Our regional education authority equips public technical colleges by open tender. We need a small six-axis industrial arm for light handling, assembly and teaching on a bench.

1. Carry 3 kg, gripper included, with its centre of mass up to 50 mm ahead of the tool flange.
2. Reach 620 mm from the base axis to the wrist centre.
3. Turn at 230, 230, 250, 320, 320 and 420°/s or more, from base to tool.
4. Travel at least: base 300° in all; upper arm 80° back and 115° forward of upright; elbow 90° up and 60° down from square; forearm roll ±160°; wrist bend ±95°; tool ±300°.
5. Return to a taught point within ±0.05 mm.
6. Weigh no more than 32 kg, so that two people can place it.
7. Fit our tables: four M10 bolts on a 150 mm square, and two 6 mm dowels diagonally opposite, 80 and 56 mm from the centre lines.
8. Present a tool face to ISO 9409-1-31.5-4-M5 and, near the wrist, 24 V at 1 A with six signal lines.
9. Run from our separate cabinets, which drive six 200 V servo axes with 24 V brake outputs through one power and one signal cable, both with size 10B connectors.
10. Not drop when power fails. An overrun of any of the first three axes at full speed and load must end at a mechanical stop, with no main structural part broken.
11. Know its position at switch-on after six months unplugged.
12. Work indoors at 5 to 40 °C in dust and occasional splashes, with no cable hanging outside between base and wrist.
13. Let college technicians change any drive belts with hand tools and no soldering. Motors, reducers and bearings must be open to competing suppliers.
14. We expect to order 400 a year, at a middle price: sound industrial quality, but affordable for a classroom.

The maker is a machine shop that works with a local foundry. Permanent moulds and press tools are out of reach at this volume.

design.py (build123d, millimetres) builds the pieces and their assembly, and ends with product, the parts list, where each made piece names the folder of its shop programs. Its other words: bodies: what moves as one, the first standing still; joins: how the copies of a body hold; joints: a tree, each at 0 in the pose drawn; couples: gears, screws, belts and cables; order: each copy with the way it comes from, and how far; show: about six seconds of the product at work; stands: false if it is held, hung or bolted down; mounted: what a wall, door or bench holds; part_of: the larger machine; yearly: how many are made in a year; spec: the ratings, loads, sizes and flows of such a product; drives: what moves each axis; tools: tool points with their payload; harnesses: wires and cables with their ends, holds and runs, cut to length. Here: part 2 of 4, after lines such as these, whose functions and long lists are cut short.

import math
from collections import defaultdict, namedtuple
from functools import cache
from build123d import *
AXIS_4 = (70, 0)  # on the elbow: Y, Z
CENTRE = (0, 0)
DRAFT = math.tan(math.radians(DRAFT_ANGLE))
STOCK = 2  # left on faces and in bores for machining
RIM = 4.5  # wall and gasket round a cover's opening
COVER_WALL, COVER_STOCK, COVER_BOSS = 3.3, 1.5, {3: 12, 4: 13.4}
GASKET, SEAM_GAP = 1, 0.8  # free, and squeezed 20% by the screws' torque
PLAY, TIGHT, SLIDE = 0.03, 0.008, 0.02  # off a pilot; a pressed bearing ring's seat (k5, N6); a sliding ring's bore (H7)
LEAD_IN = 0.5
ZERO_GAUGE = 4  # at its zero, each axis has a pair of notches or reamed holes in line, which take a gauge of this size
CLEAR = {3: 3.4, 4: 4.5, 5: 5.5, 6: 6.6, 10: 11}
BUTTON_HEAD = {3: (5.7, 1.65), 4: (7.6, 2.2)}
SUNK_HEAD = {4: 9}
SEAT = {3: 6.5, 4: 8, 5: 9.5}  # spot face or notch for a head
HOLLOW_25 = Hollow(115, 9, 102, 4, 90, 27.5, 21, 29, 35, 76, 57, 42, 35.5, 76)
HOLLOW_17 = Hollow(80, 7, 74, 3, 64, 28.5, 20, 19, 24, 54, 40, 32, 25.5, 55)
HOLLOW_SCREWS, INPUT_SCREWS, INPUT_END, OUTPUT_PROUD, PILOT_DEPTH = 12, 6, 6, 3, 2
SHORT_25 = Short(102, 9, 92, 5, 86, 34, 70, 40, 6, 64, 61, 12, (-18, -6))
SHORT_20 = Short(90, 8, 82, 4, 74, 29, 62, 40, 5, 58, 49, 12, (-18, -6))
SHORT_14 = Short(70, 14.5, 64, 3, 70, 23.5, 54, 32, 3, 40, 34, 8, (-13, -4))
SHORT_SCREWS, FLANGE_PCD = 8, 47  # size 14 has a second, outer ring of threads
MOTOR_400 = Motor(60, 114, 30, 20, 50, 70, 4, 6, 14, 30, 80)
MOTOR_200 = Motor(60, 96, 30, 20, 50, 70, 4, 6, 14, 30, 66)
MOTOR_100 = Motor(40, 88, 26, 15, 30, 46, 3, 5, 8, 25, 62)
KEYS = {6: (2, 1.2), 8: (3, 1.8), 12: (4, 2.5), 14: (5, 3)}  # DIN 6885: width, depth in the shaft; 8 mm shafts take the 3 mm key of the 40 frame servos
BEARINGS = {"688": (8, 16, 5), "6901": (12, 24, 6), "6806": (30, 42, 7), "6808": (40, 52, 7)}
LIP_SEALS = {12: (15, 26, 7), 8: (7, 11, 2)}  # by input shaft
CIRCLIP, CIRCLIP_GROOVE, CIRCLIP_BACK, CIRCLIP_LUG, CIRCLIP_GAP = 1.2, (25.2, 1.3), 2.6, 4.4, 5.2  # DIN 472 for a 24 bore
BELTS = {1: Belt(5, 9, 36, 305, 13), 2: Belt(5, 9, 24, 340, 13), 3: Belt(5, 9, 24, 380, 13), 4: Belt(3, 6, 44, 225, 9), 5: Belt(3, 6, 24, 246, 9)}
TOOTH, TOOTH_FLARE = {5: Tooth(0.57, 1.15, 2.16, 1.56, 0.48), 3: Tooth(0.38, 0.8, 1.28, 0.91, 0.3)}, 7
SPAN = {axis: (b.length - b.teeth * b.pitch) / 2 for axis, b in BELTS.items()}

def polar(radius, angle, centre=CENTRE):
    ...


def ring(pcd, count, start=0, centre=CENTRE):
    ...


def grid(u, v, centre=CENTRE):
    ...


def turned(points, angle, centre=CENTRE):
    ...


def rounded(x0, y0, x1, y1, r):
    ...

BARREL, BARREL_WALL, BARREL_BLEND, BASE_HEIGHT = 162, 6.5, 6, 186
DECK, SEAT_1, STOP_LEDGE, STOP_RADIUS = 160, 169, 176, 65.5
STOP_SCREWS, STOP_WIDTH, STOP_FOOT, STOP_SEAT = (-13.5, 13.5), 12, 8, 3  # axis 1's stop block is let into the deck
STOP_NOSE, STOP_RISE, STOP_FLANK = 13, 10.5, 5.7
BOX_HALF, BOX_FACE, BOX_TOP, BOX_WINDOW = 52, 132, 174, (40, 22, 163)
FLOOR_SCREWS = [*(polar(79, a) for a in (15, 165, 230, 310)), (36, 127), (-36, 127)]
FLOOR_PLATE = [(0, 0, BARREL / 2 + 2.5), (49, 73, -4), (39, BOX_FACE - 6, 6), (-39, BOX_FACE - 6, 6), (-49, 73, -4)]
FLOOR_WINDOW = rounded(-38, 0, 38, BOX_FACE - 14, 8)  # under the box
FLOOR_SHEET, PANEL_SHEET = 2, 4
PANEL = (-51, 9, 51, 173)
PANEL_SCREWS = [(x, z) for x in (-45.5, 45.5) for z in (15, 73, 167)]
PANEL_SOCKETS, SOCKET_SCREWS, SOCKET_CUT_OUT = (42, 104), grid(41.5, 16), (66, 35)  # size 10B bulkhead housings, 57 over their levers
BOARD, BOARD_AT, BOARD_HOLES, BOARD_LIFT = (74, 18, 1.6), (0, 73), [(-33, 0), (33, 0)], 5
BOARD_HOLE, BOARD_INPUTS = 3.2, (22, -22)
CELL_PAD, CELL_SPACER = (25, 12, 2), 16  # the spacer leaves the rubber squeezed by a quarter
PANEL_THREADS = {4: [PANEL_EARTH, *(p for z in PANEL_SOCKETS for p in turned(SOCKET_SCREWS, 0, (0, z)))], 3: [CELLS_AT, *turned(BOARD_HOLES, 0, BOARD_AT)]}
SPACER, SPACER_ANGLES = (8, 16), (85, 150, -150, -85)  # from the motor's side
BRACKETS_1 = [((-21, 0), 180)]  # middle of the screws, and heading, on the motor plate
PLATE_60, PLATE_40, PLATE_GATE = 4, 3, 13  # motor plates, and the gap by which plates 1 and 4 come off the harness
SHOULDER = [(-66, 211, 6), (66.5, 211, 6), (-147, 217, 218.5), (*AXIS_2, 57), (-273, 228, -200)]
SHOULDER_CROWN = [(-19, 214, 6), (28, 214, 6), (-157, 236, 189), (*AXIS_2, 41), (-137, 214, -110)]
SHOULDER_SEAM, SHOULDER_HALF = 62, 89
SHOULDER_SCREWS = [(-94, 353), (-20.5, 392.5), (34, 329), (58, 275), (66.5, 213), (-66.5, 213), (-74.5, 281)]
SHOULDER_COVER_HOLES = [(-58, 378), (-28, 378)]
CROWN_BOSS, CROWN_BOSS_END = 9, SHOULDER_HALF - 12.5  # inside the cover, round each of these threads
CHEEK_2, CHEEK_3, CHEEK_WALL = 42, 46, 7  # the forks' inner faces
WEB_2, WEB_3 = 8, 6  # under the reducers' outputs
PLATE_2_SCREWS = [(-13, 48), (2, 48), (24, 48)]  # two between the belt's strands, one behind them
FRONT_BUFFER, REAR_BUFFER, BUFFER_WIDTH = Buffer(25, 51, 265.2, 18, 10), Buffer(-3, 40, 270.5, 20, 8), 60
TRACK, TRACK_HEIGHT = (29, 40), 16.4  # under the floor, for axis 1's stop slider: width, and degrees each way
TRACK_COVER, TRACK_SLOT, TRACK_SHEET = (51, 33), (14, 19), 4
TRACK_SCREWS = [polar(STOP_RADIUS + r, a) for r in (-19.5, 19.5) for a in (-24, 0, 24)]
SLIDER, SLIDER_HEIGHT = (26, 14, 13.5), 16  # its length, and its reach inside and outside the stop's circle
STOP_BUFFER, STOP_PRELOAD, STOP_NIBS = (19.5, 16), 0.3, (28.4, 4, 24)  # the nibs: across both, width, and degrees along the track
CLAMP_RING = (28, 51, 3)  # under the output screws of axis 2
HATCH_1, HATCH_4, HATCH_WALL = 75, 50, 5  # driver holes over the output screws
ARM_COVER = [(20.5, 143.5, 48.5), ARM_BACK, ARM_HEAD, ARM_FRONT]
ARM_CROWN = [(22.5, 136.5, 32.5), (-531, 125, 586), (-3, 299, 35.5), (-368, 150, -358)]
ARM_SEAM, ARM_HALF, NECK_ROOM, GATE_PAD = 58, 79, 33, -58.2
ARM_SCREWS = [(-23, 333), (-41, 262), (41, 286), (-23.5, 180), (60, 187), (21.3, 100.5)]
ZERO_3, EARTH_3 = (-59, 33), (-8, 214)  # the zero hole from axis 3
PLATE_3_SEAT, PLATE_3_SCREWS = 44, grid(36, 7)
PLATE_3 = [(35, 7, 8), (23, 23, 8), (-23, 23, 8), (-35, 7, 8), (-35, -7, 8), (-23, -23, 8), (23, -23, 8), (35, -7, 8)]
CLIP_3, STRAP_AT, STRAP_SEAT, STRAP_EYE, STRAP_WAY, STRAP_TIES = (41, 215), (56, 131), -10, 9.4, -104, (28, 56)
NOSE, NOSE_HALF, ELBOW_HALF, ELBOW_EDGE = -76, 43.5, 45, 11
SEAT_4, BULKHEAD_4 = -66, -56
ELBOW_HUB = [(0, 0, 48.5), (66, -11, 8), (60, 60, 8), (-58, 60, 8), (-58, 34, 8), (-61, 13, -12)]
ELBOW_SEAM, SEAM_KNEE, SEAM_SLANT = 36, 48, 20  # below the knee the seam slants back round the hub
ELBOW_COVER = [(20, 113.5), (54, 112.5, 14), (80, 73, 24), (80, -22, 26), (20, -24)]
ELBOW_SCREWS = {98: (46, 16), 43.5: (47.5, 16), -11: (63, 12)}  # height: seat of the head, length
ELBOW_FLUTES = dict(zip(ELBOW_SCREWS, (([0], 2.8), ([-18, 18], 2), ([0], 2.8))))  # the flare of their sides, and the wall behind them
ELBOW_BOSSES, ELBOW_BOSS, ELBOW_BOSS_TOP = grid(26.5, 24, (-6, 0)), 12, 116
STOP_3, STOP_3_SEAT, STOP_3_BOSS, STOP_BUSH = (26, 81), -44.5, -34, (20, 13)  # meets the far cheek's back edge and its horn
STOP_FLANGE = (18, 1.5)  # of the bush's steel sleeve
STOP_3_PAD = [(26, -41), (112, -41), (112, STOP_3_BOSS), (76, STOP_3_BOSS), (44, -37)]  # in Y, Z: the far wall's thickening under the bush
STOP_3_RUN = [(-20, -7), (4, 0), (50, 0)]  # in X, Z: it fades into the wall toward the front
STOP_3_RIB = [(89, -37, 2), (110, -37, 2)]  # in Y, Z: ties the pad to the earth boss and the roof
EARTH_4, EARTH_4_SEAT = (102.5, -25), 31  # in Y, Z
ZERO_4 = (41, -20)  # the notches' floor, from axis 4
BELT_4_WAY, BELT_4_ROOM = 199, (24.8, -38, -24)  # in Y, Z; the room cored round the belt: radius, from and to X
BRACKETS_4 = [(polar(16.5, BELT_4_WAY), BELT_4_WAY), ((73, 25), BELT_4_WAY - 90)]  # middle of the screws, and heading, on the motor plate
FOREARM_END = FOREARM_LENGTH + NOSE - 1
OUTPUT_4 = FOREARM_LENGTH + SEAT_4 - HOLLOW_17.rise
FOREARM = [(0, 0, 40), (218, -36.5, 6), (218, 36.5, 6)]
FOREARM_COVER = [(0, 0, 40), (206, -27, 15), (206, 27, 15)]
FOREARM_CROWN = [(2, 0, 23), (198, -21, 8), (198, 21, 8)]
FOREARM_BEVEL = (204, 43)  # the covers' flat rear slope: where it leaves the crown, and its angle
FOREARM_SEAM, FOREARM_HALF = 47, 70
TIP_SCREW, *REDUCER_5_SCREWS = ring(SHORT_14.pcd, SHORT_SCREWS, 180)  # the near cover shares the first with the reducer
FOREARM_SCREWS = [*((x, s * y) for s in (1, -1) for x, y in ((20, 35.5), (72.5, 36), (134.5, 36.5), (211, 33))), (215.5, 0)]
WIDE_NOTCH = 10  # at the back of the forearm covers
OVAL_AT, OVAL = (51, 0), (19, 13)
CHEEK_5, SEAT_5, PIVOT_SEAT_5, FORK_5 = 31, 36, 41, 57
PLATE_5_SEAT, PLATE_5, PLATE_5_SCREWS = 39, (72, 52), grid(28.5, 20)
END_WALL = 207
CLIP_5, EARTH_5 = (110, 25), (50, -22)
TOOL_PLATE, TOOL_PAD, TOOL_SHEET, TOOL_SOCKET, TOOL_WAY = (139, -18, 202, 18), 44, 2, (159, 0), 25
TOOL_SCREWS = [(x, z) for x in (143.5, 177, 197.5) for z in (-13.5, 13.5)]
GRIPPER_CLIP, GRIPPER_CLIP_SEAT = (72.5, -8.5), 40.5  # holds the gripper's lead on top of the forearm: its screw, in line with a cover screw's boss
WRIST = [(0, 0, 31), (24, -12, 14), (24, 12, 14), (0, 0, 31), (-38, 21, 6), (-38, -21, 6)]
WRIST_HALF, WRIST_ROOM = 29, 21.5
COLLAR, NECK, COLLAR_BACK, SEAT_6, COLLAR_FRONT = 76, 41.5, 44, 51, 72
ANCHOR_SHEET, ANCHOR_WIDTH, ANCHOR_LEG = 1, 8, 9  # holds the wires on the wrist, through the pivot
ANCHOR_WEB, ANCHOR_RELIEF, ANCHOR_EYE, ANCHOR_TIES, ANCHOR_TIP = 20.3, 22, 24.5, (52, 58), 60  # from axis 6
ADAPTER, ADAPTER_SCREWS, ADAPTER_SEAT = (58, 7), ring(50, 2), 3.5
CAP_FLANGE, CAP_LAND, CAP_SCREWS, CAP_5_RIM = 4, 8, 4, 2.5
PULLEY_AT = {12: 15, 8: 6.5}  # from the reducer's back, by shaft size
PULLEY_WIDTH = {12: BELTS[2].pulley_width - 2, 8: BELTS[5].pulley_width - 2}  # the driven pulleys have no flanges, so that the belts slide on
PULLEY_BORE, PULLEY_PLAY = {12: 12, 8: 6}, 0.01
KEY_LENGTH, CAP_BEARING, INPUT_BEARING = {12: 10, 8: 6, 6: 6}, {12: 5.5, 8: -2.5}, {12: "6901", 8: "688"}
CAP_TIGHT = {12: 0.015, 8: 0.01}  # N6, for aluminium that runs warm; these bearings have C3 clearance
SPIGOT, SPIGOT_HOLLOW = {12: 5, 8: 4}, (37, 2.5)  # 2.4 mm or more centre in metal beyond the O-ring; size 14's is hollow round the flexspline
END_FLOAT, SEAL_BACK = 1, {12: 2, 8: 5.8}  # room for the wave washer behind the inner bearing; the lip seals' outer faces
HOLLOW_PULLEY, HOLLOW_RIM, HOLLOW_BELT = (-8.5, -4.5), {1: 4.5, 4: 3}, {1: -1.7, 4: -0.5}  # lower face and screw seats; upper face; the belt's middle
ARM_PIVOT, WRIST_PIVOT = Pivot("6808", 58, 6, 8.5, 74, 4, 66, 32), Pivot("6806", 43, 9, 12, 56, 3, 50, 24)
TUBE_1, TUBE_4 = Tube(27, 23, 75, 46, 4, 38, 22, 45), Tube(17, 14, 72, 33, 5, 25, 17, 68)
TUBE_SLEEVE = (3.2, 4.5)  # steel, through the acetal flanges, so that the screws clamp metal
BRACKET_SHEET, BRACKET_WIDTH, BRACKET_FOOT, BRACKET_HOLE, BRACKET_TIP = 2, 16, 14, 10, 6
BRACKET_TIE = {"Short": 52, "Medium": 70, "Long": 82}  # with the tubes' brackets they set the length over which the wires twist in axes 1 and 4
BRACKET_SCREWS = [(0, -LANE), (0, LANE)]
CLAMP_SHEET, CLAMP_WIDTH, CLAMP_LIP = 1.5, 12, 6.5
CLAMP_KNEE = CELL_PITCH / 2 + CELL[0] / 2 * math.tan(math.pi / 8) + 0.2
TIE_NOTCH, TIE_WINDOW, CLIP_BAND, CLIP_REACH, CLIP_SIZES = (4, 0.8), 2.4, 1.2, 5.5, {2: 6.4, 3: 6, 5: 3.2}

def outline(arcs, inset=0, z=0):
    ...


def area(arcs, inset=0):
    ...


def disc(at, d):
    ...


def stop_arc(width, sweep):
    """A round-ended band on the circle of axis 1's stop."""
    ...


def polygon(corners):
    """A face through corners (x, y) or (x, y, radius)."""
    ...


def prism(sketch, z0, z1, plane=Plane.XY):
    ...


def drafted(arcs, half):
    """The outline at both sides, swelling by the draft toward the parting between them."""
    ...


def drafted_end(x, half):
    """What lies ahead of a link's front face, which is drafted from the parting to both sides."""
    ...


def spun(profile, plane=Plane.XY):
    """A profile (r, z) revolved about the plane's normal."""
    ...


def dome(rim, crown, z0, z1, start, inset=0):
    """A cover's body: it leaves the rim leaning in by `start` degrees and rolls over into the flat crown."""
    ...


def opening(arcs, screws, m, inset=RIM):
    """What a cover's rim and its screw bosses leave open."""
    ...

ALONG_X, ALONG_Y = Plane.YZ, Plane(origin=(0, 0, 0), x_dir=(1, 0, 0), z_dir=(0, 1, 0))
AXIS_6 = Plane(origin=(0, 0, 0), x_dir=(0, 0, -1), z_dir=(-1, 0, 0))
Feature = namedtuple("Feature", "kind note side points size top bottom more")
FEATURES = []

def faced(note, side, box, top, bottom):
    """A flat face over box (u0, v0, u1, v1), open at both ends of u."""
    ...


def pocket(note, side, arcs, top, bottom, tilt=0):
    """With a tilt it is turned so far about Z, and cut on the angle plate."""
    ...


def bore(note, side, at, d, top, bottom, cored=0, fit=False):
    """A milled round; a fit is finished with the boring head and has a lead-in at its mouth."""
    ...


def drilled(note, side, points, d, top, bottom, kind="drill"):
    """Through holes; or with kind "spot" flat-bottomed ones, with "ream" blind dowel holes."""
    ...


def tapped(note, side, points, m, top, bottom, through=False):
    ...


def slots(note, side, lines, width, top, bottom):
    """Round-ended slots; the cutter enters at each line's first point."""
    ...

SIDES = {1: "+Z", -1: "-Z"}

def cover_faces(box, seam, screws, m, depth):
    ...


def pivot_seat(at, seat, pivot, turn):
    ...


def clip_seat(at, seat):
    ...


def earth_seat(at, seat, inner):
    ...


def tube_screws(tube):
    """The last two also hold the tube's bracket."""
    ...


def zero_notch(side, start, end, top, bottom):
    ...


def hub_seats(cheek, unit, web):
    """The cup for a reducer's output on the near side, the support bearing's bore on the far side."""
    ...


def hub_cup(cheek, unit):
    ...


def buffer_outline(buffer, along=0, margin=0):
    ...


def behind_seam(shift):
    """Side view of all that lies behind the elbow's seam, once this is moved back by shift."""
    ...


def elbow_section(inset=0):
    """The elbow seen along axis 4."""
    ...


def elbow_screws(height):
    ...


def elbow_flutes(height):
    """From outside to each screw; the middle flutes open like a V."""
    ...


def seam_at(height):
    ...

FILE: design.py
@cache
def elbow_skin():
    wide = ELBOW_HALF + 1
    with BuildPart() as skin:
        add(prism(elbow_section(), NOSE - 5, 60, ALONG_X))
        add(drafted(ELBOW_HUB, ELBOW_HALF))
        add(Solid.make_loft([Pos(0, 0, z) * behind_seam(1.5 + (wide - abs(z)) * DRAFT).outer_wire() for z in (-wide, 0, wide)], ruled=True), mode=Mode.SUBTRACT)
        add(drafted_end(NOSE - 1.5, wide), mode=Mode.SUBTRACT)
        for x, z in ELBOW_BOSSES[:2]:  # each pair of bosses is one bar, which draws from the sand
            add(drafted(rounded(x - ELBOW_BOSS / 2, 104, x + ELBOW_BOSS / 2, ELBOW_BOSS_TOP + 1.5, 3), z + ELBOW_BOSS / 2))
        add(Solid.extrude_taper(Pos(0, 0, STOP_3_SEAT) * disc(STOP_3, STOP_FLANGE[0] + 0.5), (0, 0, -STOCK), 3))
    return skin.part


@cache
def elbow_core():
    unit, inner = SHORT_20, ELBOW_HALF - RIM
    web = CHEEK_3 - unit.length - WEB_3 - 1.6
    with BuildPart() as core:
        add(prism(elbow_section(RIM), BULKHEAD_4, 70, ALONG_X))
        add(prism(area([(0, 0, 44), (66, -11, 3.5), (70, 50, 7), (-39, 50, 7), (-39, 25, 7)]), -inner, web))
        add(spun([(0, web), (unit.body / 2 + 5, web, 3), (unit.body / 2 + 5, 30), (49.5, 33), (49.5, 50), (0, 50)]), mode=Mode.SUBTRACT)
        add(prism(disc(CENTRE, 60), -50, -37.5), mode=Mode.SUBTRACT)
        add(prism(area([(*at, BELT_4_ROOM[0]) for at in (AXIS_4, polar(SPAN[4], BELT_4_WAY, AXIS_4))]), *BELT_4_ROOM[1:], ALONG_X))
        for y, z in (p for height in ELBOW_SCREWS for p in elbow_screws(height)):
            root = (y - 20, z) if y == min(ELBOW_SCREWS) else (y, 1.2 * z)  # the lowest bosses fill the corners under the gasket
            add(prism(area([(y, z, 3.8), (*root, 3.8)]), seam_at(y) - 12, 80, ALONG_X), mode=Mode.SUBTRACT)
        for at in ELBOW_BOSSES:
            add(prism(disc(at, 10), 105, 115, ALONG_Y), mode=Mode.SUBTRACT)
        add(ALONG_X * Solid.make_loft([Pos(0, z, x) * polygon(STOP_3_PAD).outer_wire() for x, z in STOP_3_RUN], ruled=True), mode=Mode.SUBTRACT)
        add(prism(area([(*EARTH_4, 4.5), *STOP_3_RIB, (EARTH_4[0] + 8, EARTH_4[1], 4.5)]), EARTH_4_SEAT - 8, EARTH_4_SEAT + 1.5, ALONG_X), mode=Mode.SUBTRACT)
        add(prism(disc(CENTRE, BEARINGS[ARM_PIVOT.bearing][1] - 2 * STOCK), -CHEEK_3, 0))
        add(prism(disc(AXIS_4, HOLLOW_17.body - 2 * STOCK), NOSE - 5, BULKHEAD_4, ALONG_X))
        add(prism(disc(AXIS_4, HOLLOW_17.od - 2 * STOCK), NOSE - 5, SEAT_4 - STOCK, ALONG_X))
        add(hub_cup(CHEEK_3, unit))
    return core.part


def make_elbow_housing():
    unit = HOLLOW_17
    with BuildPart() as elbow:
        add(elbow_skin())
        add(elbow_core(), mode=Mode.SUBTRACT)
        hub_seats(CHEEK_3, SHORT_20, WEB_3)
        faced("front face", "-X", (22, -48, 118, 48), NOSE - 3, NOSE)
        bore("reducer seat", "-X", AXIS_4, unit.od + 0.6, NOSE, SEAT_4, unit.body - 2 * STOCK)
        bore("reducer bore", "-X", AXIS_4, unit.body, SEAT_4, BULKHEAD_4 + 1, unit.body - 2 * STOCK, fit=True)
        tapped("reducer screws", "-X", ring(unit.pcd, HOLLOW_SCREWS, BELT_4_WAY, AXIS_4), unit.m, SEAT_4, SEAT_4 + 6.5)
        faced("boss tops", "+Y", (-42, -32, 30, 32), ELBOW_BOSS_TOP + 3, ELBOW_BOSS_TOP)
        tapped("user's fixing holes", "+Y", ELBOW_BOSSES, 4, ELBOW_BOSS_TOP, ELBOW_BOSS_TOP - 7)
        drilled("seat of the stop bush", "-Z", [STOP_3], STOP_FLANGE[0] + 1, STOP_3_SEAT - STOCK, STOP_3_SEAT, "spot")
        tapped("stop screw", "-Z", [STOP_3], 8, STOP_3_SEAT, STOP_3_BOSS, through=True)
        drilled("zero hole", "-Z", [ZERO_3], ZERO_GAUGE, -ELBOW_HALF, 5 - ELBOW_HALF, "ream")
        zero_notch("+Y", (NOSE - 4, ZERO_4[1]), (NOSE + 10, ZERO_4[1]), AXIS_4[0] + NOSE_HALF, AXIS_4[0] + ZERO_4[0])
        drilled("seat of the earth lug", "+X", [EARTH_4], 11, EARTH_4_SEAT + STOCK, EARTH_4_SEAT, "spot")
        tapped("earth screw", "+X", [EARTH_4], 4, EARTH_4_SEAT, EARTH_4_SEAT - 8, through=True)
        add(prism(behind_seam(0), -50, 50), mode=Mode.SUBTRACT)
        for height, (seat, length) in ELBOW_SCREWS.items():
            start = seam_at(height)
            if height < SEAM_KNEE:
                drilled("flats to start the drill", "+X", elbow_screws(height), 4, start + 3, start - 1, "spot")
            tapped("cover screws", "+X", elbow_screws(height), 3, start, seat - length - 1)
    return elbow.part


def elbow_cover_body(inset):
    half, front = ELBOW_HALF - inset, ELBOW_COVER[0][0]
    with BuildSketch() as side:
        add(polygon(ELBOW_COVER))
        if inset:
            offset(amount=-inset)
    with BuildPart() as body:
        add(prism(side.sketch, -50, 50))
        add(prism(polygon([(0, half + 0.8), (90, half + 0.8 - 90 * DRAFT), (90, 90 * DRAFT - half - 0.8), (0, -half - 0.8)]), -40, 130, ALONG_Y), mode=Mode.INTERSECT)
        fillet([e for e in body.edges() if abs(e.center().Z) > 30 and e.center().X > front + inset + 1], ELBOW_EDGE - inset)
    return body.part


@cache
def elbow_cover_casting():
    outer, inner = elbow_cover_body(0), elbow_cover_body(COVER_WALL)
    with BuildPart() as room:
        add(inner)
        for height, (_, wall) in ELBOW_FLUTES.items():  # metal behind the screws' flutes
            for flute in elbow_flutes(height):
                rib = [(y, z, SEAT[3] / 2 + wall) for y, z in flute]
                add(ALONG_X * Solid.make_loft([outline(rib, 0.3, 20), outline(rib, 0.3 - 64 * DRAFT, 84)], ruled=True), mode=Mode.SUBTRACT)
    with BuildPart() as casting:
        add(outer)
        add(room.part, mode=Mode.SUBTRACT)
        add(prism(behind_seam(SEAM_GAP - STOCK), -50, 50), mode=Mode.INTERSECT)
    return casting.part


def make_elbow_cover():
    with BuildPart() as cover:
        add(elbow_cover_casting())
        add(prism(behind_seam(SEAM_GAP), -50, 50), mode=Mode.INTERSECT)
        for height, (seat, _) in ELBOW_SCREWS.items():
            slots("screw flutes", "+X", elbow_flutes(height), SEAT[3], 80.5, seat)
            drilled("screw holes", "+X", elbow_screws(height), CLEAR[3], seat, seam_at(height) - 1)
    return cover.part


# ================================================================ forearm
@cache
def forearm_skin():
    x0, _, x1, half = TOOL_PLATE
    with BuildPart() as skin:
        add(drafted(FOREARM, FOREARM_SEAM + STOCK))
        add(spun([(68, FOREARM_END - 24), (56, FOREARM_END + 6), (80, FOREARM_END + 6)], ALONG_X), mode=Mode.SUBTRACT)  # the corners run in to meet the elbow's
        add(drafted(rounded(x0 - 1, 38, x1 + 1, TOOL_PAD + 1.5, 2), half + 1))
    return skin.part

@cache
def forearm_core():
    floor, outer, root = PIVOT_SEAT_5 + STOCK, FOREARM_SEAM + STOCK, FORK_5 + HATCH_WALL
    inside = opening(FOREARM_COVER, FOREARM_SCREWS, 3)
    with BuildPart() as core:
        add(prism(inside & area(rounded(root, -50, END_WALL - 1.5, 50, 3)), -floor, floor))
        with BuildSketch(Plane.XY.offset(floor)):  # shelf for motor 5
            with Locations((SPAN[5], 0)):
                Rectangle(PLATE_5[0] + 4, 100)
                RectangleRounded(MOTOR_100.frame + 6, MOTOR_100.frame + 3, 3, mode=Mode.SUBTRACT)
        extrude(amount=-10, mode=Mode.SUBTRACT)
        add(prism(inside - disc(CENTRE, 2 * FOREARM[0][2]) + disc(CENTRE, SHORT_14.od - 2 * STOCK), floor, outer))
        add(prism(opening(FOREARM_COVER, [TIP_SCREW, *FOREARM_SCREWS], 3), -outer, -floor))
        add(prism(area(rounded(-55, -CHEEK_5, FORK_5, CHEEK_5, 3)), -55, 55, ALONG_Y))
        for s in SIDES:  # the collar dips in here at both ends of the wrist's travel
            add(Rot(0, 0, s * 110) * spun([(0, NECK - 1.5), (29, NECK - 1.5), (COLLAR / 2 + 1.5, COLLAR_BACK - 1.1), (COLLAR / 2 + 1.5, 58), (0, 58)], AXIS_6))
        add(prism(disc(CENTRE, SHORT_14.out - 3), 0, floor))
        add(prism(disc(CENTRE, SHORT_14.od - 2 * STOCK), SEAT_5 + STOCK, floor))
        add(prism(disc(CENTRE, WRIST_PIVOT.spigot - 2 * STOCK), -floor, 0))
        add(prism(disc(CENTRE, HATCH_4), FORK_5 - 1, root + 1, ALONG_X))
        add(prism(area([(*CLIP_5, 4.5), (*polar(14, 90, CLIP_5), 4.5)]), -floor - 3, 8 - floor), mode=Mode.SUBTRACT)
        add(prism(disc(EARTH_5, 10), -floor - 3, -floor), mode=Mode.SUBTRACT)
    return core.part


def make_forearm():
    unit, drive, (x0, _, x1, _) = SHORT_14, HOLLOW_17, TOOL_PLATE
    length, width = PLATE_5
    with BuildPart() as forearm:
        add(forearm_skin())
        add(forearm_core(), mode=Mode.SUBTRACT)
        cover_faces((-44, -46, 228, 46), FOREARM_SEAM, FOREARM_SCREWS, 3, 5.8)
        tapped("cover screw at the tip", "-Z", [TIP_SCREW], 3, -FOREARM_SEAM, 5.8 - FOREARM_SEAM)
        bore("reducer bore", "+Z", CENTRE, unit.od, FOREARM_SEAM, SEAT_5, unit.out - 3, fit=True)
        bore("way for the output", "+Z", CENTRE, unit.out + 1, SEAT_5, CHEEK_5 - 1, unit.out - 3)
        tapped("reducer screws", "+Z", [TIP_SCREW, *REDUCER_5_SCREWS], unit.m, SEAT_5, CHEEK_5, through=True)
        pocket("seat of the motor plate", "+Z", rounded(SPAN[5] - length / 2 - 3, -width / 2 - 1, SPAN[5] + length / 2 + 3, width / 2 + 1, 6), FOREARM_SEAM, PLATE_5_SEAT)
        for rear in (False, True):
            tapped("motor plate screws", "+Z", [(SPAN[5] + x, y) for x, y in PLATE_5_SCREWS if (x > 0) == rear], 3, PLATE_5_SEAT, PLATE_5_SEAT - 6, through=rear)
        pocket("seat of the output screws", "+Z", [(END_WALL - 10.5, -23, 10.5), (END_WALL - 10.5, 23, 10.5)], FOREARM_SEAM, -25)
        pivot_seat(CENTRE, PIVOT_SEAT_5, WRIST_PIVOT, 45)
        clip_seat(CLIP_5, PIVOT_SEAT_5 + STOCK + 1)
        earth_seat(EARTH_5, PIVOT_SEAT_5 + STOCK + 1, CHEEK_5)
        zero_notch("+Y", (FOREARM_END + 4, ZERO_4[1]), (FOREARM_END - 10, ZERO_4[1]), TOOL_PAD, ZERO_4[0])
        zero_notch("-X", (0, 4 - CHEEK_5), (0, -CHEEK_5 - 9), -FOREARM[0][2] - 1, 1.5 - FOREARM[0][2])
        faced("rear face", "+X", (-46, -50, 46, 50), FOREARM_END + 3.5, FOREARM_END)
        bore("room for the reducer", "+X", CENTRE, drive.body + 2, FOREARM_END, OUTPUT_4 + PILOT_DEPTH)
        bore("output pilot", "+X", CENTRE, drive.out, OUTPUT_4 + PILOT_DEPTH, OUTPUT_4, fit=True)
        drilled("cable tube hole", "+X", [CENTRE], TUBE_4.od + 0.2, OUTPUT_4, END_WALL)
        drilled("output screws", "+X", ring(drive.out_pcd, HOLLOW_SCREWS, 15), CLEAR[drive.m], OUTPUT_4, END_WALL)
        tapped("cable tube screws", "+X", turned(tube_screws(TUBE_4), 90), 3, OUTPUT_4, END_WALL, through=True)
        faced("pad of the tool socket", "+Y", (x0 - 3, -32, x1 + 3, 32), TOOL_PAD + 2.5, TOOL_PAD)
        bore("way for the tool socket", "+Y", TOOL_SOCKET, TOOL_WAY, TOOL_PAD, 35)
        tapped("socket plate screws", "+Y", TOOL_SCREWS, 3, TOOL_PAD, 36, through=True)
        slots("seat of the gripper lead's clip", "+Y", [(GRIPPER_CLIP, (GRIPPER_CLIP[0], 0))], 12, TOOL_PAD, GRIPPER_CLIP_SEAT)
        tapped("screw of the gripper lead's clip", "+Y", [GRIPPER_CLIP], 3, GRIPPER_CLIP_SEAT, GRIPPER_CLIP_SEAT - 5.8)
    return forearm.part


# ================================================================ wrist body
@cache
def wrist_skin():
    r = COLLAR / 2
    with BuildPart() as skin:
        add(drafted(WRIST, WRIST_HALF))
        fillet([e for e in skin.edges() if abs(e.center().Z) > WRIST_HALF - 0.01], 2.5)
        add(spun([(0, NECK), (29, NECK), (r, COLLAR_BACK, 2), (r, SEAT_6 + 4), (0, SEAT_6 + 4)], AXIS_6))
        add(drafted_end(-SEAT_6 - 1.5, r + 1), mode=Mode.SUBTRACT)
    return skin.part


@cache
def wrist_core():
    with BuildPart() as core:
        add(prism(area(rounded(-WRIST_ROOM, -WRIST_ROOM, WRIST_ROOM, WRIST_ROOM, 4)), -34, SEAT_6 + 4, AXIS_6))
        add(prism(area(rounded(-70, -WRIST_ROOM - 0.3, 33.5, WRIST_ROOM + 0.3, 10)), -WRIST_HALF, WRIST_HALF), mode=Mode.INTERSECT)
        add(prism(disc(CENTRE, BEARINGS[WRIST_PIVOT.bearing][1] - 2 * STOCK), -WRIST_HALF - 1, 0))
    return core.part


def make_wrist_body():
    unit, output = SHORT_14, WRIST_HALF - PILOT_DEPTH
    bearing, bolts = BEARINGS[WRIST_PIVOT.bearing][1], ring(SHORT_14.out_pcd, SHORT_SCREWS)
    with BuildPart() as wrist:
        add(wrist_skin())
        add(wrist_core(), mode=Mode.SUBTRACT)
        bore("output pilot", "+Z", CENTRE, unit.out, WRIST_HALF, output, fit=True)
        drilled("output screws", "+Z", bolts, CLEAR[unit.out_m], output, WRIST_ROOM)
        bore("bearing bore", "-Z", CENTRE, bearing + SLIDE, -WRIST_HALF, 3.5 - WRIST_ROOM, bearing - 2 * STOCK, fit=True)
        drilled("seats of the output screws", "-Z", bolts, SEAT[3], WRIST_ROOM - 1, output - 3.5, "spot")
        faced("reducer face", "-X", (-40, -40, 40, 40), -SEAT_6 - 3, -SEAT_6)
        bore("adapter bore", "-X", CENTRE, ADAPTER[0], -SEAT_6, ADAPTER[1] - SEAT_6, 2 * WRIST_ROOM, fit=True)
        tapped("adapter screws", "-X", turned(ADAPTER_SCREWS, 90), 3, ADAPTER[1] - SEAT_6, ADAPTER[1] - SEAT_6 + 5.5)
        tapped("collar screws", "-X", ring(unit.pcd, SHORT_SCREWS, 22.5), unit.m, -SEAT_6, 5.8 - SEAT_6)
        tab = ADAPTER[1] - SEAT_6 + ANCHOR_SHEET
        slots("seat of the wire anchor", "-X", [((0, 5 - WRIST_ROOM), (0, -ANCHOR_EYE))], ANCHOR_WIDTH + 0.3, tab - ANCHOR_SHEET, tab)
        slots("room for its bend", "-X", [((-5, 3 - WRIST_ROOM), (5, 3 - WRIST_ROOM))], ANCHOR_WIDTH + 0.3, tab - ANCHOR_SHEET, tab + ANCHOR_SHEET)
        web = (ANCHOR_WIDTH + 0.3) / 2 - ANCHOR_RELIEF
        slots("relief along its web", "-X", [((-5, web), (5, web))], ANCHOR_WIDTH + 0.3, tab + ANCHOR_SHEET, 3 - bearing / 2)
        zero_notch("-Z", (2 - NECK, 0), (-SEAT_6 - 1, 0), -COLLAR / 2, 1.5 - COLLAR / 2)
    return wrist.part


# ================================================================ side covers
Cover = namedtuple("Cover", "rim crown seam half start screws m seat")
COVERS = {"shoulder": Cover(SHOULDER, SHOULDER_CROWN, SHOULDER_SEAM, SHOULDER_HALF, 18, SHOULDER_SCREWS, 4, SHOULDER_SEAM + 6),
          "upper arm": Cover(ARM_COVER, ARM_CROWN, ARM_SEAM, ARM_HALF, 10, ARM_SCREWS, 4, ARM_SEAM + 10),
          "forearm": Cover(FOREARM_COVER, FOREARM_CROWN, FOREARM_SEAM, FOREARM_HALF, 6, [TIP_SCREW, *FOREARM_SCREWS], 3, FOREARM_SEAM + 9)}


def screw_notches(c):
    """For each screw of a cover, the line to it from outside the rim."""
    edge, notches = outline(c.rim), []
    for at in c.screws:
        out = edge.closest_points(Vertex(*at, 0))[0] - Vector(at)
        notches.append((polar(out.length + SEAT[c.m] / 2 + 1, math.degrees(math.atan2(out.Y, out.X)), at), at))
    return notches


def rear_slope(inset=0):
    """What lies behind the slope of a forearm cover."""
    x, angle = FOREARM_BEVEL
    edge = polar(-inset, 90 - angle, (x, FOREARM_HALF))
    high, low = polar(-10, -angle, edge), polar(30, -angle, edge)
    return prism(polygon([high, low, (low[0], high[1])]), -50, 50, Plane.XZ)


@cache
def cover_skin(link):
    c = COVERS[link]
    with BuildPart() as skin:
        add(dome(c.rim, c.crown, c.seam + SEAM_GAP - COVER_STOCK, c.half, c.start))
        if link == "forearm":
            add(rear_slope(), mode=Mode.SUBTRACT)
    return skin.part


@cache
def cover_core(link):
    c = COVERS[link]
    low, foot = c.seam + SEAM_GAP - COVER_STOCK, COVER_BOSS[c.m] / 2
    boss = spun([(0, low - 1), (foot, low - 1), (foot + 1, c.half), (0, c.half)])
    with BuildPart() as room:
        add(dome(c.rim, c.crown, low - 0.2, c.half - COVER_WALL, c.start, COVER_WALL))
        if link == "forearm":
            add(rear_slope(COVER_WALL), mode=Mode.SUBTRACT)
            for line in screw_notches(c):  # these bosses run into the wall, so that the core has no feather edges
                rib = [(*p, foot + (WIDE_NOTCH - SEAT[c.m]) / 2 * (line[1] == c.screws[-1])) for p in line]
                add(Solid.make_loft([outline(rib, 0, low - 1), outline(rib, -1, c.half)], ruled=True), mode=Mode.SUBTRACT)
        else:
            add([Pos(*at) * boss for at in c.screws], mode=Mode.SUBTRACT)
        if link == "shoulder":
            stub = spun([(0, CROWN_BOSS_END), (CROWN_BOSS / 2, CROWN_BOSS_END), (CROWN_BOSS / 2 + 0.5, c.half), (0, c.half)])
            add([Pos(*at) * stub for at in SHOULDER_COVER_HOLES], mode=Mode.SUBTRACT)
    return room.part.solids().sort_by(SortBy.VOLUME)[-1]


def cover_casting(link, s):
    with BuildPart() as casting:
        add(cover_skin(link))
        add(cover_core(link), mode=Mode.SUBTRACT)
        if s < 0:
            mirror(about=Plane.XY, mode=Mode.REPLACE)
    return casting.part


def side_cover(link, s):
    """A cover faced on its rim, with a notch open to the edge round each screw."""
    c, casting = COVERS[link], cover_casting(link, s)
    box = outline(c.rim).bounding_box()
    with BuildPart() as cover:
        add(casting)
        faced("joint face", SIDES[-s], (box.min.X - 2, box.min.Y - 2, box.max.X + 2, box.max.Y + 2), s * (c.seam - 1), s * (c.seam + SEAM_GAP))
        slots("screw notches", SIDES[s], screw_notches(c), SEAT[c.m], s * (c.half + 0.5), s * c.seat)
        if link == "forearm":
            slots("wide notch", SIDES[s], screw_notches(c)[-1:], WIDE_NOTCH, s * (c.half + 0.5), s * c.seat)
        drilled("screw holes", SIDES[-s], c.screws, CLEAR[c.m], s * c.seam, s * c.seat)
    return cover.part


def shoulder_cover(s):
    with BuildPart() as cover:
        add(side_cover("shoulder", s))
        tapped("two threads in the crown", SIDES[s], SHOULDER_COVER_HOLES, 4, s * SHOULDER_HALF, s * (SHOULDER_HALF - 8))
    return cover.part


def make_near_shoulder_cover():
    return shoulder_cover(1)


def make_far_shoulder_cover():
    return shoulder_cover(-1)


def make_near_arm_cover():
    return side_cover("upper arm", 1)


def make_far_arm_cover():
    return side_cover("upper arm", -1)


def make_near_forearm_cover():
    (x, y), (length, width) = OVAL_AT, OVAL
    with BuildPart() as cover:
        add(side_cover("forearm", 1))
        cap = SEAT_5 + SHORT_14.flange + CAP_5_RIM
        bore("room for the input cap", "-Z", CENTRE, SHORT_14.od + 1, FOREARM_SEAM, cap, 48)
        drilled("room for the screw heads", "-Z", [p for p in REDUCER_5_SCREWS if p[0] < 30], 7.5, FOREARM_SEAM, cap + BUTTON_HEAD[3][1] + 0.85, "spot")
        slots("oval hole over the belt", "+Z", [((x - (length - width) / 2, y), (x + (length - width) / 2, y))], width - 2, FOREARM_HALF, FOREARM_HALF - COVER_WALL - 1)
    return cover.part


def make_far_forearm_cover():
    return side_cover("forearm", -1)


# ================================================================ gaskets and sheet pieces
def cut_sheet(face, thickness, holes=(), windows=()):
    with BuildPart() as sheet:
        with BuildSketch():
            add(face)
            for points, d in holes:
                with Locations(*points):
                    Circle(d / 2, mode=Mode.SUBTRACT)
            for window in windows:
                add(window, mode=Mode.SUBTRACT)
        extrude(amount=thickness, dir=(0, 0, 1))
    return sheet.part


def cover_gasket(rim, screws, m):
    return cut_sheet(area(rim), GASKET, [(screws, CLEAR[m])], [opening(rim, screws, m)])


def make_shoulder_gasket():
    return cover_gasket(SHOULDER, SHOULDER_SCREWS, 4)


def make_arm_gasket():
    return cover_gasket(ARM_COVER, ARM_SCREWS, 4)


def make_near_forearm_gasket():
    return cover_gasket(FOREARM_COVER, FOREARM_SCREWS, 3)


def make_far_forearm_gasket():
    return cover_gasket(FOREARM_COVER, [TIP_SCREW, *FOREARM_SCREWS], 3)


def elbow_seam(slant):
    """One flat of the elbow's seam: its X runs up from the knee."""
    return Plane(origin=(ELBOW_SEAM, SEAM_KNEE, 0), x_dir=(*polar(1, 90 + slant), 0), z_dir=(*polar(1, slant), 0))


def elbow_gasket(slant):
    seam, lean = elbow_seam(slant), math.cos(math.radians(slant))
    rim, room = (seam.to_local_coords(section(solid, seam, mode=Mode.PRIVATE)) for solid in (elbow_cover_casting(), elbow_core()))
    start, end = (0, -90) if slant else (0, 90)
    holes = [((y - SEAM_KNEE) / lean, z) for height in ELBOW_SCREWS for y, z in elbow_screws(height) if (height < SEAM_KNEE) == bool(slant)]
    with BuildSketch() as half:
        add(polygon([(start, -50), (end, -50), (end, 50), (start, 50)]))
        add(rim, mode=Mode.INTERSECT)
        add(room, mode=Mode.SUBTRACT)
    return cut_sheet(half.sketch, GASKET, [(holes, 4)])


def make_upper_elbow_gasket():
    return elbow_gasket(0)


def make_lower_elbow_gasket():
    return elbow_gasket(SEAM_SLANT)


def make_panel_gasket():
    half, low, high = BOX_WINDOW
    return cut_sheet(area(rounded(*PANEL, 5)), GASKET, [(PANEL_SCREWS, CLEAR[4])], [area(rounded(-half, low, half, high, 5))])


def make_connector_panel():
    length, width = SOCKET_CUT_OUT
    cut_outs = [area(rounded(-length / 2, z - width / 2, length / 2, z + width / 2, 2)) for z in PANEL_SOCKETS]
    with BuildPart() as panel:
        add(cut_sheet(area(rounded(*PANEL, 5)), PANEL_SHEET, [(PANEL_SCREWS, CLEAR[4])], cut_outs))
        tapped("socket screws", "+Z", PANEL_THREADS[4], 4, PANEL_SHEET, 0, through=True)
        tapped("board and cell clamp", "+Z", PANEL_THREADS[3], 3, PANEL_SHEET, 0, through=True)
    return panel.part


def make_bottom_plate():
    return cut_sheet(area(FLOOR_PLATE), FLOOR_SHEET, [(FLOOR_SCREWS, CLEAR[4])])


def make_bottom_gasket():
    return cut_sheet(area(FLOOR_PLATE), GASKET, [(FLOOR_SCREWS, CLEAR[4]), ([CENTRE], BARREL - 2 * BARREL_WALL)], [area(FLOOR_WINDOW)])


def make_socket_gasket():
    return cut_sheet(area(rounded(*TOOL_PLATE, 4)), GASKET, [(TOOL_SCREWS, CLEAR[3]), ([TOOL_SOCKET], TOOL_WAY)])


def make_socket_plate():
    return cut_sheet(area(rounded(*TOOL_PLATE, 4)), TOOL_SHEET, [(TOOL_SCREWS, CLEAR[3]), ([TOOL_SOCKET], 16.3)])


def motor_plate(edge, thickness, motor, at, turn, screws, m, way, tube=0, brackets=()):
    """The motor's pilot and threads, and slots along `way` to tighten the belt."""
    slotted = [area([(*polar(s * 1.3, way, p), CLEAR[m] / 2) for s in SIDES]) for p in screws]
    if tube:
        slotted += [disc(CENTRE, tube + 3), area([(*polar(r, sum(SPACER_ANGLES[:2]) / 2), PLATE_GATE / 2) for r in (0, 60)])]
    with BuildPart() as plate:
        add(cut_sheet(area(edge), thickness, [([at], motor.pilot + 0.3)], slotted))
        tapped("motor screws", "+Z", ring(motor.pcd, 4, turn + 45, at), motor.m, thickness, 0, through=True)
        if brackets:
            tapped("bracket screws", "+Z", [p for middle, heading in brackets for p in turned(BRACKET_SCREWS, heading, middle)], 3, thickness, 0, through=True)
    return plate.part


def spacer_points(unit):
    return [polar(unit.rear_pcd / 2, a) for a in SPACER_ANGLES]


def make_motor_plate_1():
    at, posts = (SPAN[1], 0), spacer_points(HOLLOW_25)
    ears = ring(MOTOR_400.pcd, 4, 45, at)
    edge = [(*ears[3], 6), (*ears[0], 6), *((*p, 7) for p in posts)]
    return motor_plate(edge, PLATE_60, MOTOR_400, at, 0, posts, 4, 0, TUBE_1.od, BRACKETS_1)


def make_motor_plate_2():
    edge = [(25, 48, 7), (-23, 48, 7), (-25, -25, 5), (25, -25, 5)]
    return motor_plate(edge, PLATE_60, MOTOR_400, CENTRE, 0, PLATE_2_SCREWS, 4, 90)


def make_motor_plate_3():
    return motor_plate(PLATE_3, PLATE_60, MOTOR_200, CENTRE, 0, PLATE_3_SCREWS, 4, 90)


def make_motor_plate_4():
    at, posts = (SPAN[4], 0), spacer_points(HOLLOW_17)
    ears = ring(MOTOR_100.pcd, 4, BELT_4_WAY + 45, at)
    middle, heading = BRACKETS_4[1]
    edge = [(*ears[0], 4), (*ears[1], 4), (*turned(BRACKET_SCREWS, heading, middle)[0], 5), (23.5, 20, -6), *((*p, 6) for p in posts)]
    return motor_plate(edge, PLATE_40, MOTOR_100, at, BELT_4_WAY, posts, 4, 0, TUBE_4.od, BRACKETS_4)


def make_motor_plate_5():
    length, width = PLATE_5
    return motor_plate(rounded(-length / 2, -width / 2, length / 2, width / 2, 6), PLATE_40, MOTOR_100, CENTRE, 0, PLATE_5_SCREWS, 3, 0)


def tie_cuts(x):
    """Two notches and a window across a strip along X, which leave a bar for each harness's tie."""
    length, depth = TIE_NOTCH
    return [polygon(grid(length / 2, TIE_WINDOW / 2, (x, 0))), *(polygon(grid(length / 2, depth, (x, s * BRACKET_WIDTH / 2))) for s in SIDES)]


def bracket_section(foot, tie):
    t = BRACKET_SHEET
    return polygon([(0, 0, 2 * t), (foot, 0), (foot, t), (t, t, t), (t, tie + BRACKET_TIP), (0, tie + BRACKET_TIP)])


def cable_bracket(tie):
    """The foot lies along +X, the leg stands on Z; the harnesses are tied to the leg's back."""
    t = BRACKET_SHEET
    with BuildPart() as bracket:
        with BuildSketch(Plane.XZ):
            add(bracket_section(BRACKET_FOOT, tie))
        extrude(amount=BRACKET_WIDTH / 2, both=True)
        with Locations(*[(BRACKET_HOLE, y, t) for _, y in BRACKET_SCREWS]):
            Hole(CLEAR[3] / 2, t)
        with BuildSketch(Plane.ZY):
            add(tie_cuts(tie))
        extrude(amount=t, both=True, mode=Mode.SUBTRACT)
    return bracket.part


def tube_bracket_sizes(tube):
    """The foot's length and half width, its screws, and half the leg's outline as (height, half width)."""
    screws = turned(tube_screws(tube)[1:], 180, (tube.leg, 0))
    foot, half = (abs(size) + 4 for size in screws[0])
    return foot, half, screws, [(10, half), (28, BRACKET_WIDTH / 2), (tube.tie + BRACKET_TIP, BRACKET_WIDTH / 2)]


def tube_bracket(tube):
    """Its foot lies round the tube's mouth, under two of the tube's screws; the harnesses are tied to the leg's inner face."""
    t, (foot, half, screws, leg) = BRACKET_SHEET, tube_bracket_sizes(tube)
    with BuildPart() as bracket:
        with BuildSketch(Plane.XZ):
            add(bracket_section(foot, tube.tie))
        extrude(amount=half, both=True)
        with Locations(*[(*p, t) for p in screws]):
            Hole(CLEAR[3] / 2, t)
        with Locations((tube.leg, 0, t)):
            Hole(tube.bore / 2 + 1, t)
        with BuildSketch(Plane.ZY):
            add([polygon([(z, s * y) for z, y in [*leg, (leg[-1][0], half)]]) for s in SIDES])
            add(tie_cuts(tube.tie))
        extrude(amount=t, both=True, mode=Mode.SUBTRACT)
    return bracket.part


def make_tube_bracket_1():
    return tube_bracket(TUBE_1)


def make_tube_bracket_4():
    return tube_bracket(TUBE_4)


def make_short_cable_bracket():
    return cable_bracket(BRACKET_TIE["Short"])


def make_long_cable_bracket():
    return cable_bracket(BRACKET_TIE["Long"])


def make_medium_cable_bracket():
    return cable_bracket(BRACKET_TIE["Medium"])


def anchor_windows(ties):
    """Ahead of each tie on a strip along X; the wires lie across the bars that these leave."""
    return [polygon(grid(TIE_WINDOW / 2, TIE_NOTCH[0] / 2, (x - abs(ties[0] - ties[1]) / 2, 0))) for x in ties]


def make_wire_anchor():
    """Its tab lies under a screw of the motor adapter, its web beside motor 6, and its leg stands out through the wrist's pivot."""
    t, half, tab, screw = ANCHOR_SHEET, ANCHOR_WIDTH / 2, ADAPTER[1] - SEAT_6, ADAPTER_SCREWS[0][0]
    tip, eye = -ANCHOR_TIP, -ANCHOR_EYE
    with BuildPart() as anchor:
        with BuildSketch(Plane.XZ):
            add(polygon([(tab, eye), (tab, -ANCHOR_WEB, 2 * t), (-ANCHOR_LEG, -ANCHOR_WEB, 2 * t), (-ANCHOR_LEG, tip), (-ANCHOR_LEG - t, tip),
                         (-ANCHOR_LEG - t, -ANCHOR_WEB - t, t), (tab + t, -ANCHOR_WEB - t, t), (tab + t, eye)]))
        extrude(amount=half, both=True)
        add(prism(disc((0, eye), ANCHOR_WIDTH) & polygon(grid(half, half, (0, eye - half))), tab, tab + t, ALONG_X))
        add(prism(disc((0, -screw), CLEAR[3]), tab, tab + t, ALONG_X), mode=Mode.SUBTRACT)
        with BuildSketch(Plane.ZY):
            add(anchor_windows(ANCHOR_TIES), rotation=180)
        extrude(amount=ANCHOR_LEG + t, both=True, mode=Mode.SUBTRACT)
    return anchor.part


def make_clamp_ring():
    """Spreads the full preload of eight class 12.9 screws over the cast web."""
    inside, outside, thickness = CLAMP_RING
    return cut_sheet(disc(CENTRE, outside), thickness, [([CENTRE], inside), (ring(SHORT_25.out_pcd, SHORT_SCREWS), SHORT_25.out_m + 0.4)])


def make_stop_block():
    """Its foot lies along X in a slot of the casting; the flanks of its nose lean toward axis 1, so that the slider meets it flat."""
    edge, top = [(x, 0, STOP_WIDTH / 2 - PLAY) for x in STOP_SCREWS], STOP_FOOT + STOP_RISE
    with BuildPart() as block:
        extrude(area(edge), amount=top, dir=(0, 0, 1))
        for s in SIDES:
            pocket("flank of the nose", "+Z", turned(rounded(11 * s - 11, -14, 11 * s + 11, 14, 5.5), -s * STOP_FLANK, (s * STOP_NOSE / 2, 0)), top, STOP_FOOT)
        drilled("counterbores", "+Z", [(x, 0) for x in STOP_SCREWS], 9, STOP_FOOT, STOP_SEAT, "spot")
        drilled("screw holes", "-Z", [(x, 0) for x in STOP_SCREWS], CLEAR[5], 0, STOP_SEAT)
    return block.part


def slider_outlines():
    """The body and the nose; the track runs along X."""
    (length, inside, outside), y, lean = SLIDER, STOP_WIDTH / 2 - 1, math.tan(math.radians(STOP_FLANK))
    return rounded(-length / 2, -inside, length / 2, outside, 4), [(a * (STOP_NOSE / 2 - 1 + b * lean), b, 1) for a, b in grid(1, y)]


def make_stop_slider():
    """Rides in the shoulder's track between two buffers; its nose reaches down through the cover to the base's block."""
    body, nose = slider_outlines()
    with BuildPart() as slider:
        extrude(area(body), amount=SLIDER_HEIGHT, dir=(0, 0, 1))
        extrude(area(nose), amount=SLIDER_HEIGHT + TRACK_SHEET + STOP_RISE, dir=(0, 0, 1))
    return slider.part


def make_stop_buffer():
    """Squeezed lengthwise by 15 mm at about 5 kN, it takes the 31 J of the stretched arm at full speed and load.
    Two nibs centre it in the track, which leaves it room to swell."""
    (width, thickness), (across, nib, angle) = STOP_BUFFER, STOP_NIBS
    sweep = TRACK[1] + math.degrees(((TRACK[0] - width) / 2 + STOP_PRELOAD) / STOP_RADIUS)
    with BuildSketch() as blank:
        add(stop_arc(width, sweep))
        add(polygon(grid(100, 50, (0, SLIDER[0] / 2 + 50))), mode=Mode.INTERSECT)
        with Locations(polar(STOP_RADIUS, angle)):
            SlotOverall(across, nib, rotation=angle)
    return cut_sheet(blank.sketch, thickness)


def track_cover_blank():
    return cut_sheet(stop_arc(*TRACK_COVER), TRACK_SHEET, windows=[stop_arc(*TRACK_SLOT)])


def make_track_cover():
    with BuildPart() as cover:
        add(track_cover_blank())
        with Locations(*[(*p, TRACK_SHEET) for p in TRACK_SCREWS]):
            CounterSinkHole(CLEAR[4] / 2, SUNK_HEAD[4] / 2, counter_sink_angle=90)
    return cover.part


def make_shoulder_buffer():
    """Takes the 26 J of the stretched arm in 3.5 mm, at about 19 kN."""
    return cut_sheet(area(buffer_outline(FRONT_BUFFER)), FRONT_BUFFER.thick)


def make_rear_shoulder_buffer():
    """Thinner and longer, because the upper arm has only 2 degrees here before it meets the cheeks."""
    return cut_sheet(area(buffer_outline(REAR_BUFFER)), REAR_BUFFER.thick)


def make_cell_pad():
    length, width, thickness = CELL_PAD
    return cut_sheet(polygon(grid(length / 2, width / 2)), thickness, [([CENTRE], 6.2)])


def make_cable_strap():
    """Reaches down the upper arm's neck, and widens behind motor 3; the harnesses are tied on at the notches."""
    half, (first, last) = BRACKET_WIDTH / 2, STRAP_TIES
    side = [(0, STRAP_EYE / 2), (first - 12, STRAP_EYE / 2), (first - 4, half), (last + BRACKET_TIP, half, 2)]
    blank = polygon(side + [(x, -y, *r) for x, y, *r in side[::-1]]) + disc(CENTRE, STRAP_EYE)
    return cut_sheet(blank, BRACKET_SHEET, [([CENTRE], CLEAR[5])], [cut for x in STRAP_TIES for cut in tie_cuts(x)])

def make_cell_clamp():
    """A saddle over both cells; its lips turn down 45 degrees."""
    t, knee, run = CLAMP_SHEET, CLAMP_KNEE, CLAMP_LIP / math.sqrt(2)
    half = [(knee, 0, t), (knee + run, -run), (knee + run + t / math.sqrt(2), t / math.sqrt(2) - run), (knee + t * math.tan(math.pi / 8), t, 2 * t)]
    with BuildPart() as clamp:
        with BuildSketch(Plane.XZ):
            add(polygon(half + [(-x, *rest) for x, *rest in half[::-1]]))
        extrude(amount=CLAMP_WIDTH / 2, both=True)
        Hole(CLEAR[3] / 2)
    return clamp.part


def make_battery_board():
    length, width, thickness = BOARD
    return cut_sheet(polygon(grid(length / 2, width / 2)), thickness, [(BOARD_HOLES, BOARD_HOLE)])


# ================================================================ turned pieces
def lathe_work(outside, inside=()):
    """The section to revolve, from steps (diameter, from z, to z); each outer corner of the section gets a chamfer, 0.3 or the step's fourth number."""
    def wall(steps, s):
        points = []
        for k, (d, z0, z1, *chamfer_size) in enumerate(steps):
            r, c = d / 2, (chamfer_size or [0.3])[0]
            for end, z, other in ((1, z0, k - 1), (-1, z1, k + 1)):
                proud = d and (not 0 <= other < len(steps) or s * (d - steps[other][0]) > 2 * c)
                points += [(r - s * c, z), (r, z + end * c)][::end] if proud else [(r, z)]
        return points

    outer, inner = wall(outside, 1), wall(inside or [(0, outside[0][1], outside[-1][2])], -1)
    FEATURES.append(Feature("turn", "", "", (outer, inner), 0, 0, 0, outside))
    return Plane.XZ * polygon(outer + inner[::-1])


def inside_groove(note, d, z0, z1):
    FEATURES.append(Feature("recess", note, "", [CENTRE], d, z1, z0, None))
    add(prism(disc(CENTRE, d), z0, z1), mode=Mode.SUBTRACT)


def input_cap(unit):
    """The bearing lies between the lip and a circlip, which takes the gear's pull on the wave generator."""
    (_, outer, width), seal, (groove, groove_width) = BEARINGS["6901"], LIP_SEALS[12][1], CIRCLIP_GROOVE
    top, lip = CHEEK_WALL + CAP_FLANGE, CAP_BEARING[12] + width
    with BuildPart() as cap:
        revolve(lathe_work([(unit.spigot - PLAY, -SPIGOT[12], CHEEK_WALL, LEAD_IN), (unit.spigot + 2 * CAP_LAND, CHEEK_WALL, top), (36, top, lip + 2)],
                           [(seal, -SPIGOT[12], SEAL_BACK[12], LEAD_IN), (outer - CAP_TIGHT[12], SEAL_BACK[12], lip), (20, lip, lip + 2)]), Axis.Z)
        inside_groove("circlip groove", groove, CAP_BEARING[12] - groove_width, CAP_BEARING[12])
        drilled("screw holes", "+Z", ring(unit.spigot + CAP_LAND, CAP_SCREWS, 22.5), CLEAR[3], top, CHEEK_WALL)
    return cap.part


def make_input_cap_2():
    return input_cap(SHORT_25)


def make_input_cap_3():
    return input_cap(SHORT_20)


def make_input_cap_5():
    """The bearing goes in from the reducer's side, the seal from the pulley's, each against a shoulder."""
    unit, (_, outer, width), (track, seal, seal_width), (hollow, floor) = SHORT_14, BEARINGS["688"], LIP_SEALS[8], SPIGOT_HOLLOW
    lip, top = CAP_BEARING[8] + width, SEAL_BACK[8]
    with BuildPart() as cap:
        revolve(lathe_work([(unit.spigot - PLAY, -SPIGOT[8], 0), (unit.od - 0.2, 0, CAP_5_RIM), (50, CAP_5_RIM, top)],
                           [(hollow, -SPIGOT[8], -floor), (outer - CAP_TIGHT[8], -floor, lip), (outer - 2.5, lip, lip + 0.6, 0.2),
                            (track + 2, lip + 0.6, top - seal_width, 0.2), (seal, top - seal_width, top)]), Axis.Z)
        drilled("screw holes", "+Z", ring(unit.pcd, SHORT_SCREWS), CLEAR[3], CAP_5_RIM, 0)
    return cap.part


def input_shaft(unit):
    """From the bearing in the reducer's output: wave generator, collar, the cap's bearing and the pulley.
    It steps down from the collar outward, so that no tight ring or lip passes over another seat. The arm's seals run on the collar."""
    d, (low, high), width = unit.bore, unit.wave_z, BEARINGS[INPUT_BEARING[unit.bore]][2]
    seat, end = CAP_BEARING[d], PULLEY_BORE[d]
    rounds = [(d + TIGHT, low - width, high), (1.25 * d, high, seat), (d + TIGHT, seat, seat + width)]
    if unit is SHORT_14:
        rounds.append((LIP_SEALS[d][0], seat + width, PULLEY_AT[d]))
    with BuildPart() as shaft:
        revolve(lathe_work([*rounds, (end - PULLEY_PLAY, rounds[-1][2], PULLEY_AT[d] + PULLEY_WIDTH[d] + 1)]), Axis.Z)
        for size, z in zip((d, end), key_places(unit)):
            key, depth = KEYS[size]
            run = (KEY_LENGTH[size] - key) / 2
            slots("keyway", "+X", [((0, z - run), (0, z + run))], key, size / 2 + TIGHT, size / 2 - depth)
    return shaft.part


def key_places(unit):
    return sum(unit.wave_z) / 2, PULLEY_AT[unit.bore] + PULLEY_WIDTH[unit.bore] / 2


def make_arm_input_shaft():
    return input_shaft(SHORT_25)


def make_wrist_input_shaft():
    return input_shaft(SHORT_14)


def make_pulley_spacer():
    """Between the cap's bearing and the pulley of axes 2 and 3, which it sets in line with the belt."""
    length = PULLEY_AT[12] - CAP_BEARING[12] - BEARINGS["6901"][2]
    with BuildPart() as spacer:
        revolve(lathe_work([(15, 0, length, 0.2)], [(PULLEY_BORE[12] + 0.1, 0, length, 0.2)]), Axis.Z)
    return spacer.part


def hollow_pivot(p):
    seat, _, width = BEARINGS[p.bearing]
    with BuildPart() as pivot:
        revolve(lathe_work([(seat + TIGHT, -p.nose - width, -p.nose, LEAD_IN), (seat + 3.5, -p.nose, -p.length), (p.spigot - PLAY, -p.length, 0, LEAD_IN), (p.flange, 0, p.thick)],
                           [(p.bore, -p.nose - width, p.thick, 1.5)]), Axis.Z)
        drilled("screw holes", "+Z", ring(p.pcd, CAP_SCREWS), CLEAR[3], p.thick, 0)
    return pivot.part


def make_arm_pivot():
    return hollow_pivot(ARM_PIVOT)


def make_wrist_pivot():
    return hollow_pivot(WRIST_PIVOT)


def cable_tube(t):
    with BuildPart() as tube:
        revolve(lathe_work([(t.od, -t.length, 0), (t.flange, 0, t.thick)], [(t.bore, -t.length, t.thick, 0.8)]), Axis.Z)
        drilled("holes for the sleeves", "+Z", tube_screws(t), TUBE_SLEEVE[1], t.thick, 0)
    return tube.part


def make_cable_tube_1():
    return cable_tube(TUBE_1)


def make_cable_tube_4():
    return cable_tube(TUBE_4)


def make_motor_spacer():
    with BuildPart() as spacer:
        revolve(lathe_work([(SPACER[0], 0, SPACER[1])], [(CLEAR[4], 0, SPACER[1])]), Axis.Z)
    return spacer.part


def pulley_radius(belt):
    return belt.teeth * belt.pitch / (2 * math.pi) - TOOTH[belt.pitch].land


def groove_side(belt):
    """One side of the HTD groove on +X: the centres of its root and tip radii, both ends of the flank between them, and the point on the rim."""
    r, tooth = pulley_radius(belt), TOOTH[belt.pitch]
    root, along, across = Vector(r - tooth.depth + tooth.root, 0), Vector(polar(1, TOOTH_FLARE)), Vector(polar(1, TOOTH_FLARE + 90))
    beside = root.dot(across) + tooth.root + tooth.tip
    tip = across * beside + along * math.sqrt((r - tooth.tip) ** 2 - beside ** 2)
    return root, tip, root + across * tooth.root, tip - across * tooth.tip, tip.normalized() * r


def pulley_section(belt):
    r, pitch, (_, _, *left) = pulley_radius(belt), 360 / belt.teeth, groove_side(belt)
    right = [Vector(p.X, -p.Y) for p in left]
    tooth = [Edge.make_three_point_arc(right[0], (r - TOOTH[belt.pitch].depth, 0), left[0]),
             Edge.make_three_point_arc(left[2], polar(r, pitch / 2), right[2].rotate(Axis.Z, pitch))]
    for low, high, rim in (left, right):
        tooth += [Edge.make_line(low, high), Edge.make_tangent_arc(high, high - low, rim)]
    return Face(Wire([edge.rotate(Axis.Z, k * pitch) for k in range(belt.teeth) for edge in tooth]))


def hollow_pulley(unit, axis):
    """Sits on the reducer's input end at z = 0. Its hub is smaller than the grooves' roots, so that the belt slides on over it."""
    (low, web), high, belt = HOLLOW_PULLEY, HOLLOW_RIM[axis], BELTS[axis]
    d, teeth = 2 * pulley_radius(belt), HOLLOW_BELT[axis] - belt.width / 2 - 0.5
    hub = math.floor(d - 2 * TOOTH[belt.pitch].depth)
    with BuildPart() as pulley:
        revolve(lathe_work([(hub, low, teeth), (d, teeth, high)], [(unit.end + 0.5, low, web), (unit.bore, web, 0), (unit.end, 0, high, LEAD_IN)]), Axis.Z)
        FEATURES.append(Feature("teeth", "HTD tooth grooves", "+Z", groove_side(belt), 2 * TOOTH[belt.pitch].root, high, teeth - 0.1, belt.teeth))
        add(prism(pulley_section(belt), low, high), mode=Mode.INTERSECT)
        drilled("screw holes", "+Z", ring(unit.end_pcd, INPUT_SCREWS), CLEAR[3], 0, web)
    return pulley.part


def make_hollow_pulley_1():
    return hollow_pulley(HOLLOW_25, 1)


def make_hollow_pulley_4():
    return hollow_pulley(HOLLOW_17, 4)
